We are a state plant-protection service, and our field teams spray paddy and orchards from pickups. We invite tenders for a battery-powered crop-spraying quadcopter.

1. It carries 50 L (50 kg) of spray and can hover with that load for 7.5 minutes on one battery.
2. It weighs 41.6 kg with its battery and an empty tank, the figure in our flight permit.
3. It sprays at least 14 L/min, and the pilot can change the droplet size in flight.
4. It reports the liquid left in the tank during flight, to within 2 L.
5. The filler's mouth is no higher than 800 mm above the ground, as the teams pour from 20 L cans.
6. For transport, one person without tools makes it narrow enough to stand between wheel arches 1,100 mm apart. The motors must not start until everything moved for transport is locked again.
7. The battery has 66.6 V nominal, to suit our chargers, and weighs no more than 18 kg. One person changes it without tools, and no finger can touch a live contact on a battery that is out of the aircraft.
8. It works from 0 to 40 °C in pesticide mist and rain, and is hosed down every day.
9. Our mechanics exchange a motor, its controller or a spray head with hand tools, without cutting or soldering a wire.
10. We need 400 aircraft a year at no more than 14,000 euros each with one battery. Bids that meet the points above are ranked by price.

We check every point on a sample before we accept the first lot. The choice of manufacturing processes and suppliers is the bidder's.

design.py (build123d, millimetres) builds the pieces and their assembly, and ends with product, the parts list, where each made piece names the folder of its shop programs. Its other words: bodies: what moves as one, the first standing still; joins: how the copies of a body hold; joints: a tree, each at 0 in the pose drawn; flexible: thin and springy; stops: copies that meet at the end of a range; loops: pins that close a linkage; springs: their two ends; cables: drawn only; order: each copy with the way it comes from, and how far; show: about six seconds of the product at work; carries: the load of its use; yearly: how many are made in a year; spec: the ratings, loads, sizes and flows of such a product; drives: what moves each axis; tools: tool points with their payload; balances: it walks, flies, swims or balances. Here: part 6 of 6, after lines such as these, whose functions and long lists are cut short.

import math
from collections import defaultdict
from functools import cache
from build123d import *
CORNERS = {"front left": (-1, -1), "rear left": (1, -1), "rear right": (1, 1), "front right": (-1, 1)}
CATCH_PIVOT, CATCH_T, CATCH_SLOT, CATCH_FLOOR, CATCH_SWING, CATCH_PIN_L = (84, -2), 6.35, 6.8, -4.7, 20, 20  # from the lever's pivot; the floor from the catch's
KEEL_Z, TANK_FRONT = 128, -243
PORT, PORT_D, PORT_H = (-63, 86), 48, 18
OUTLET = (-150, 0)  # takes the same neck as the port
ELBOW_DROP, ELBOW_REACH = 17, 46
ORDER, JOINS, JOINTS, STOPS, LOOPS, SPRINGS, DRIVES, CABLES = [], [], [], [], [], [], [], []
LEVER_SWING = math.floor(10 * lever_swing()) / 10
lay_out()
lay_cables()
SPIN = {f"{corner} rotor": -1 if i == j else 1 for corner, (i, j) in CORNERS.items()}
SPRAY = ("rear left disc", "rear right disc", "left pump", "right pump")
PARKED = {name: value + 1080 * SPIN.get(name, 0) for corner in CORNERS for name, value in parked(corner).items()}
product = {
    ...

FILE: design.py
    # Supply rails
    #   66.6 V, 207 A in loaded hover, 490 A for seconds: cells, battery manager (fuse and switch, worked by the battery button), blade plug and socket, 25 mm2 leads, bus bars.
    #     From the bus bars four keyed plugs and 10 AWG pairs feed the power stages' terminals (52 A each, 122 A peak). The rear board takes 18 A at most: a 10 A fuse for each
    #     atomizer, and three for the supply cable to the nose: 2 A for the power module, 1 A for the backup module, 3 A for the pumps, which have 1 A each on the front board.
    #   5 V 3 A, twice: power module and backup module each feed one input of the flight controller by a lead of its own, and nothing else.
    #   12 V 5 A: power module, front board, and by the link cable the rear board; a resettable fuse guards each lead that leaves a bay. Each power stage has 12 V of its own for its lamp.
    #   5 V for the sensors: a current-limited regulator on each board, from 12 V in the nose and from 66.6 V in the tail, and a resettable 0.1 A fuse for each lead.
    # Drives and sensors
    #   Rotors: sensorless power stage, three phase wires each; the signal lead brings the throttle by CAN and, should that fail, by a PWM wire of its own.
    #   Atomizers and pumps: driver in the motor, supply and PWM in one lead, with a round three-pole plug. No socket that gives 66.6 V takes the plug of a 12 V, 5 V or signal lead.
    #   Four lock sensors (5 V) each see a hooked safety catch; they meet in the boards' AND gates, which let the flight controller arm the motors. In flight a lost one only warns.
    #   The battery manager reports charge, cell voltages and temperatures by CAN, through the plug's signal pins and the rear board; its output is on only while these are mated.
    #   Radars (12 V), camera (12 V; its video goes to the receiver by Ethernet), receiver (12 V, four antennas by coax) and weighing module (5 V, four load cells) lie on CAN;
    #   flow meter (12 V) and liquid sensor (5 V) go to the flight controller's inputs. There are no brakes or encoders. The battery button cuts all drives.
    "cables": CABLES,
    "order": ORDER,
    "show": [{"move": {**{name: way * 1080 for name, way in SPIN.items()}, **{name: 1440 for name in SPRAY}}, "seconds": 2.5, "steady": True},
             {"move": {name: PARKED[name] for name in SPIN}, "seconds": 0.5}, {"move": PARKED, "seconds": 0.8}, {"move": {f"{corner} catch": CATCH_SWING for corner in CORNERS}, "seconds": 0.2},
             {"move": {f"{corner} lock": LEVER_SWING for corner in CORNERS}, "seconds": 1.4}, {"move": {f"{corner} lock": 0 for corner in CORNERS}, "seconds": 1.1},
             {"move": {f"{corner} catch": 0 for corner in CORNERS}, "seconds": 0.2}],
    "carries": [{"on": ["Tank-1"], "newtons": 490}],
    "spec": {"grams": 41600, "size": [None, None, 710], "volts": 66.6, "watts": 13800, "run_hours": 0.125,
             "loads": [{"on": f"Motor base-{k + 1}", "newtons": 402, "way": (0, 0, 1)} for k in range(4)],  # peak thrust
             "flows": [{"of": "water", "bar": 0.06, "in": (*OUTLET, KEEL_Z + 40), "out": (OUTLET[0] - ELBOW_REACH + 2, 0, KEEL_Z - PORT_H - ELBOW_DROP), "bore": 10}]},
}
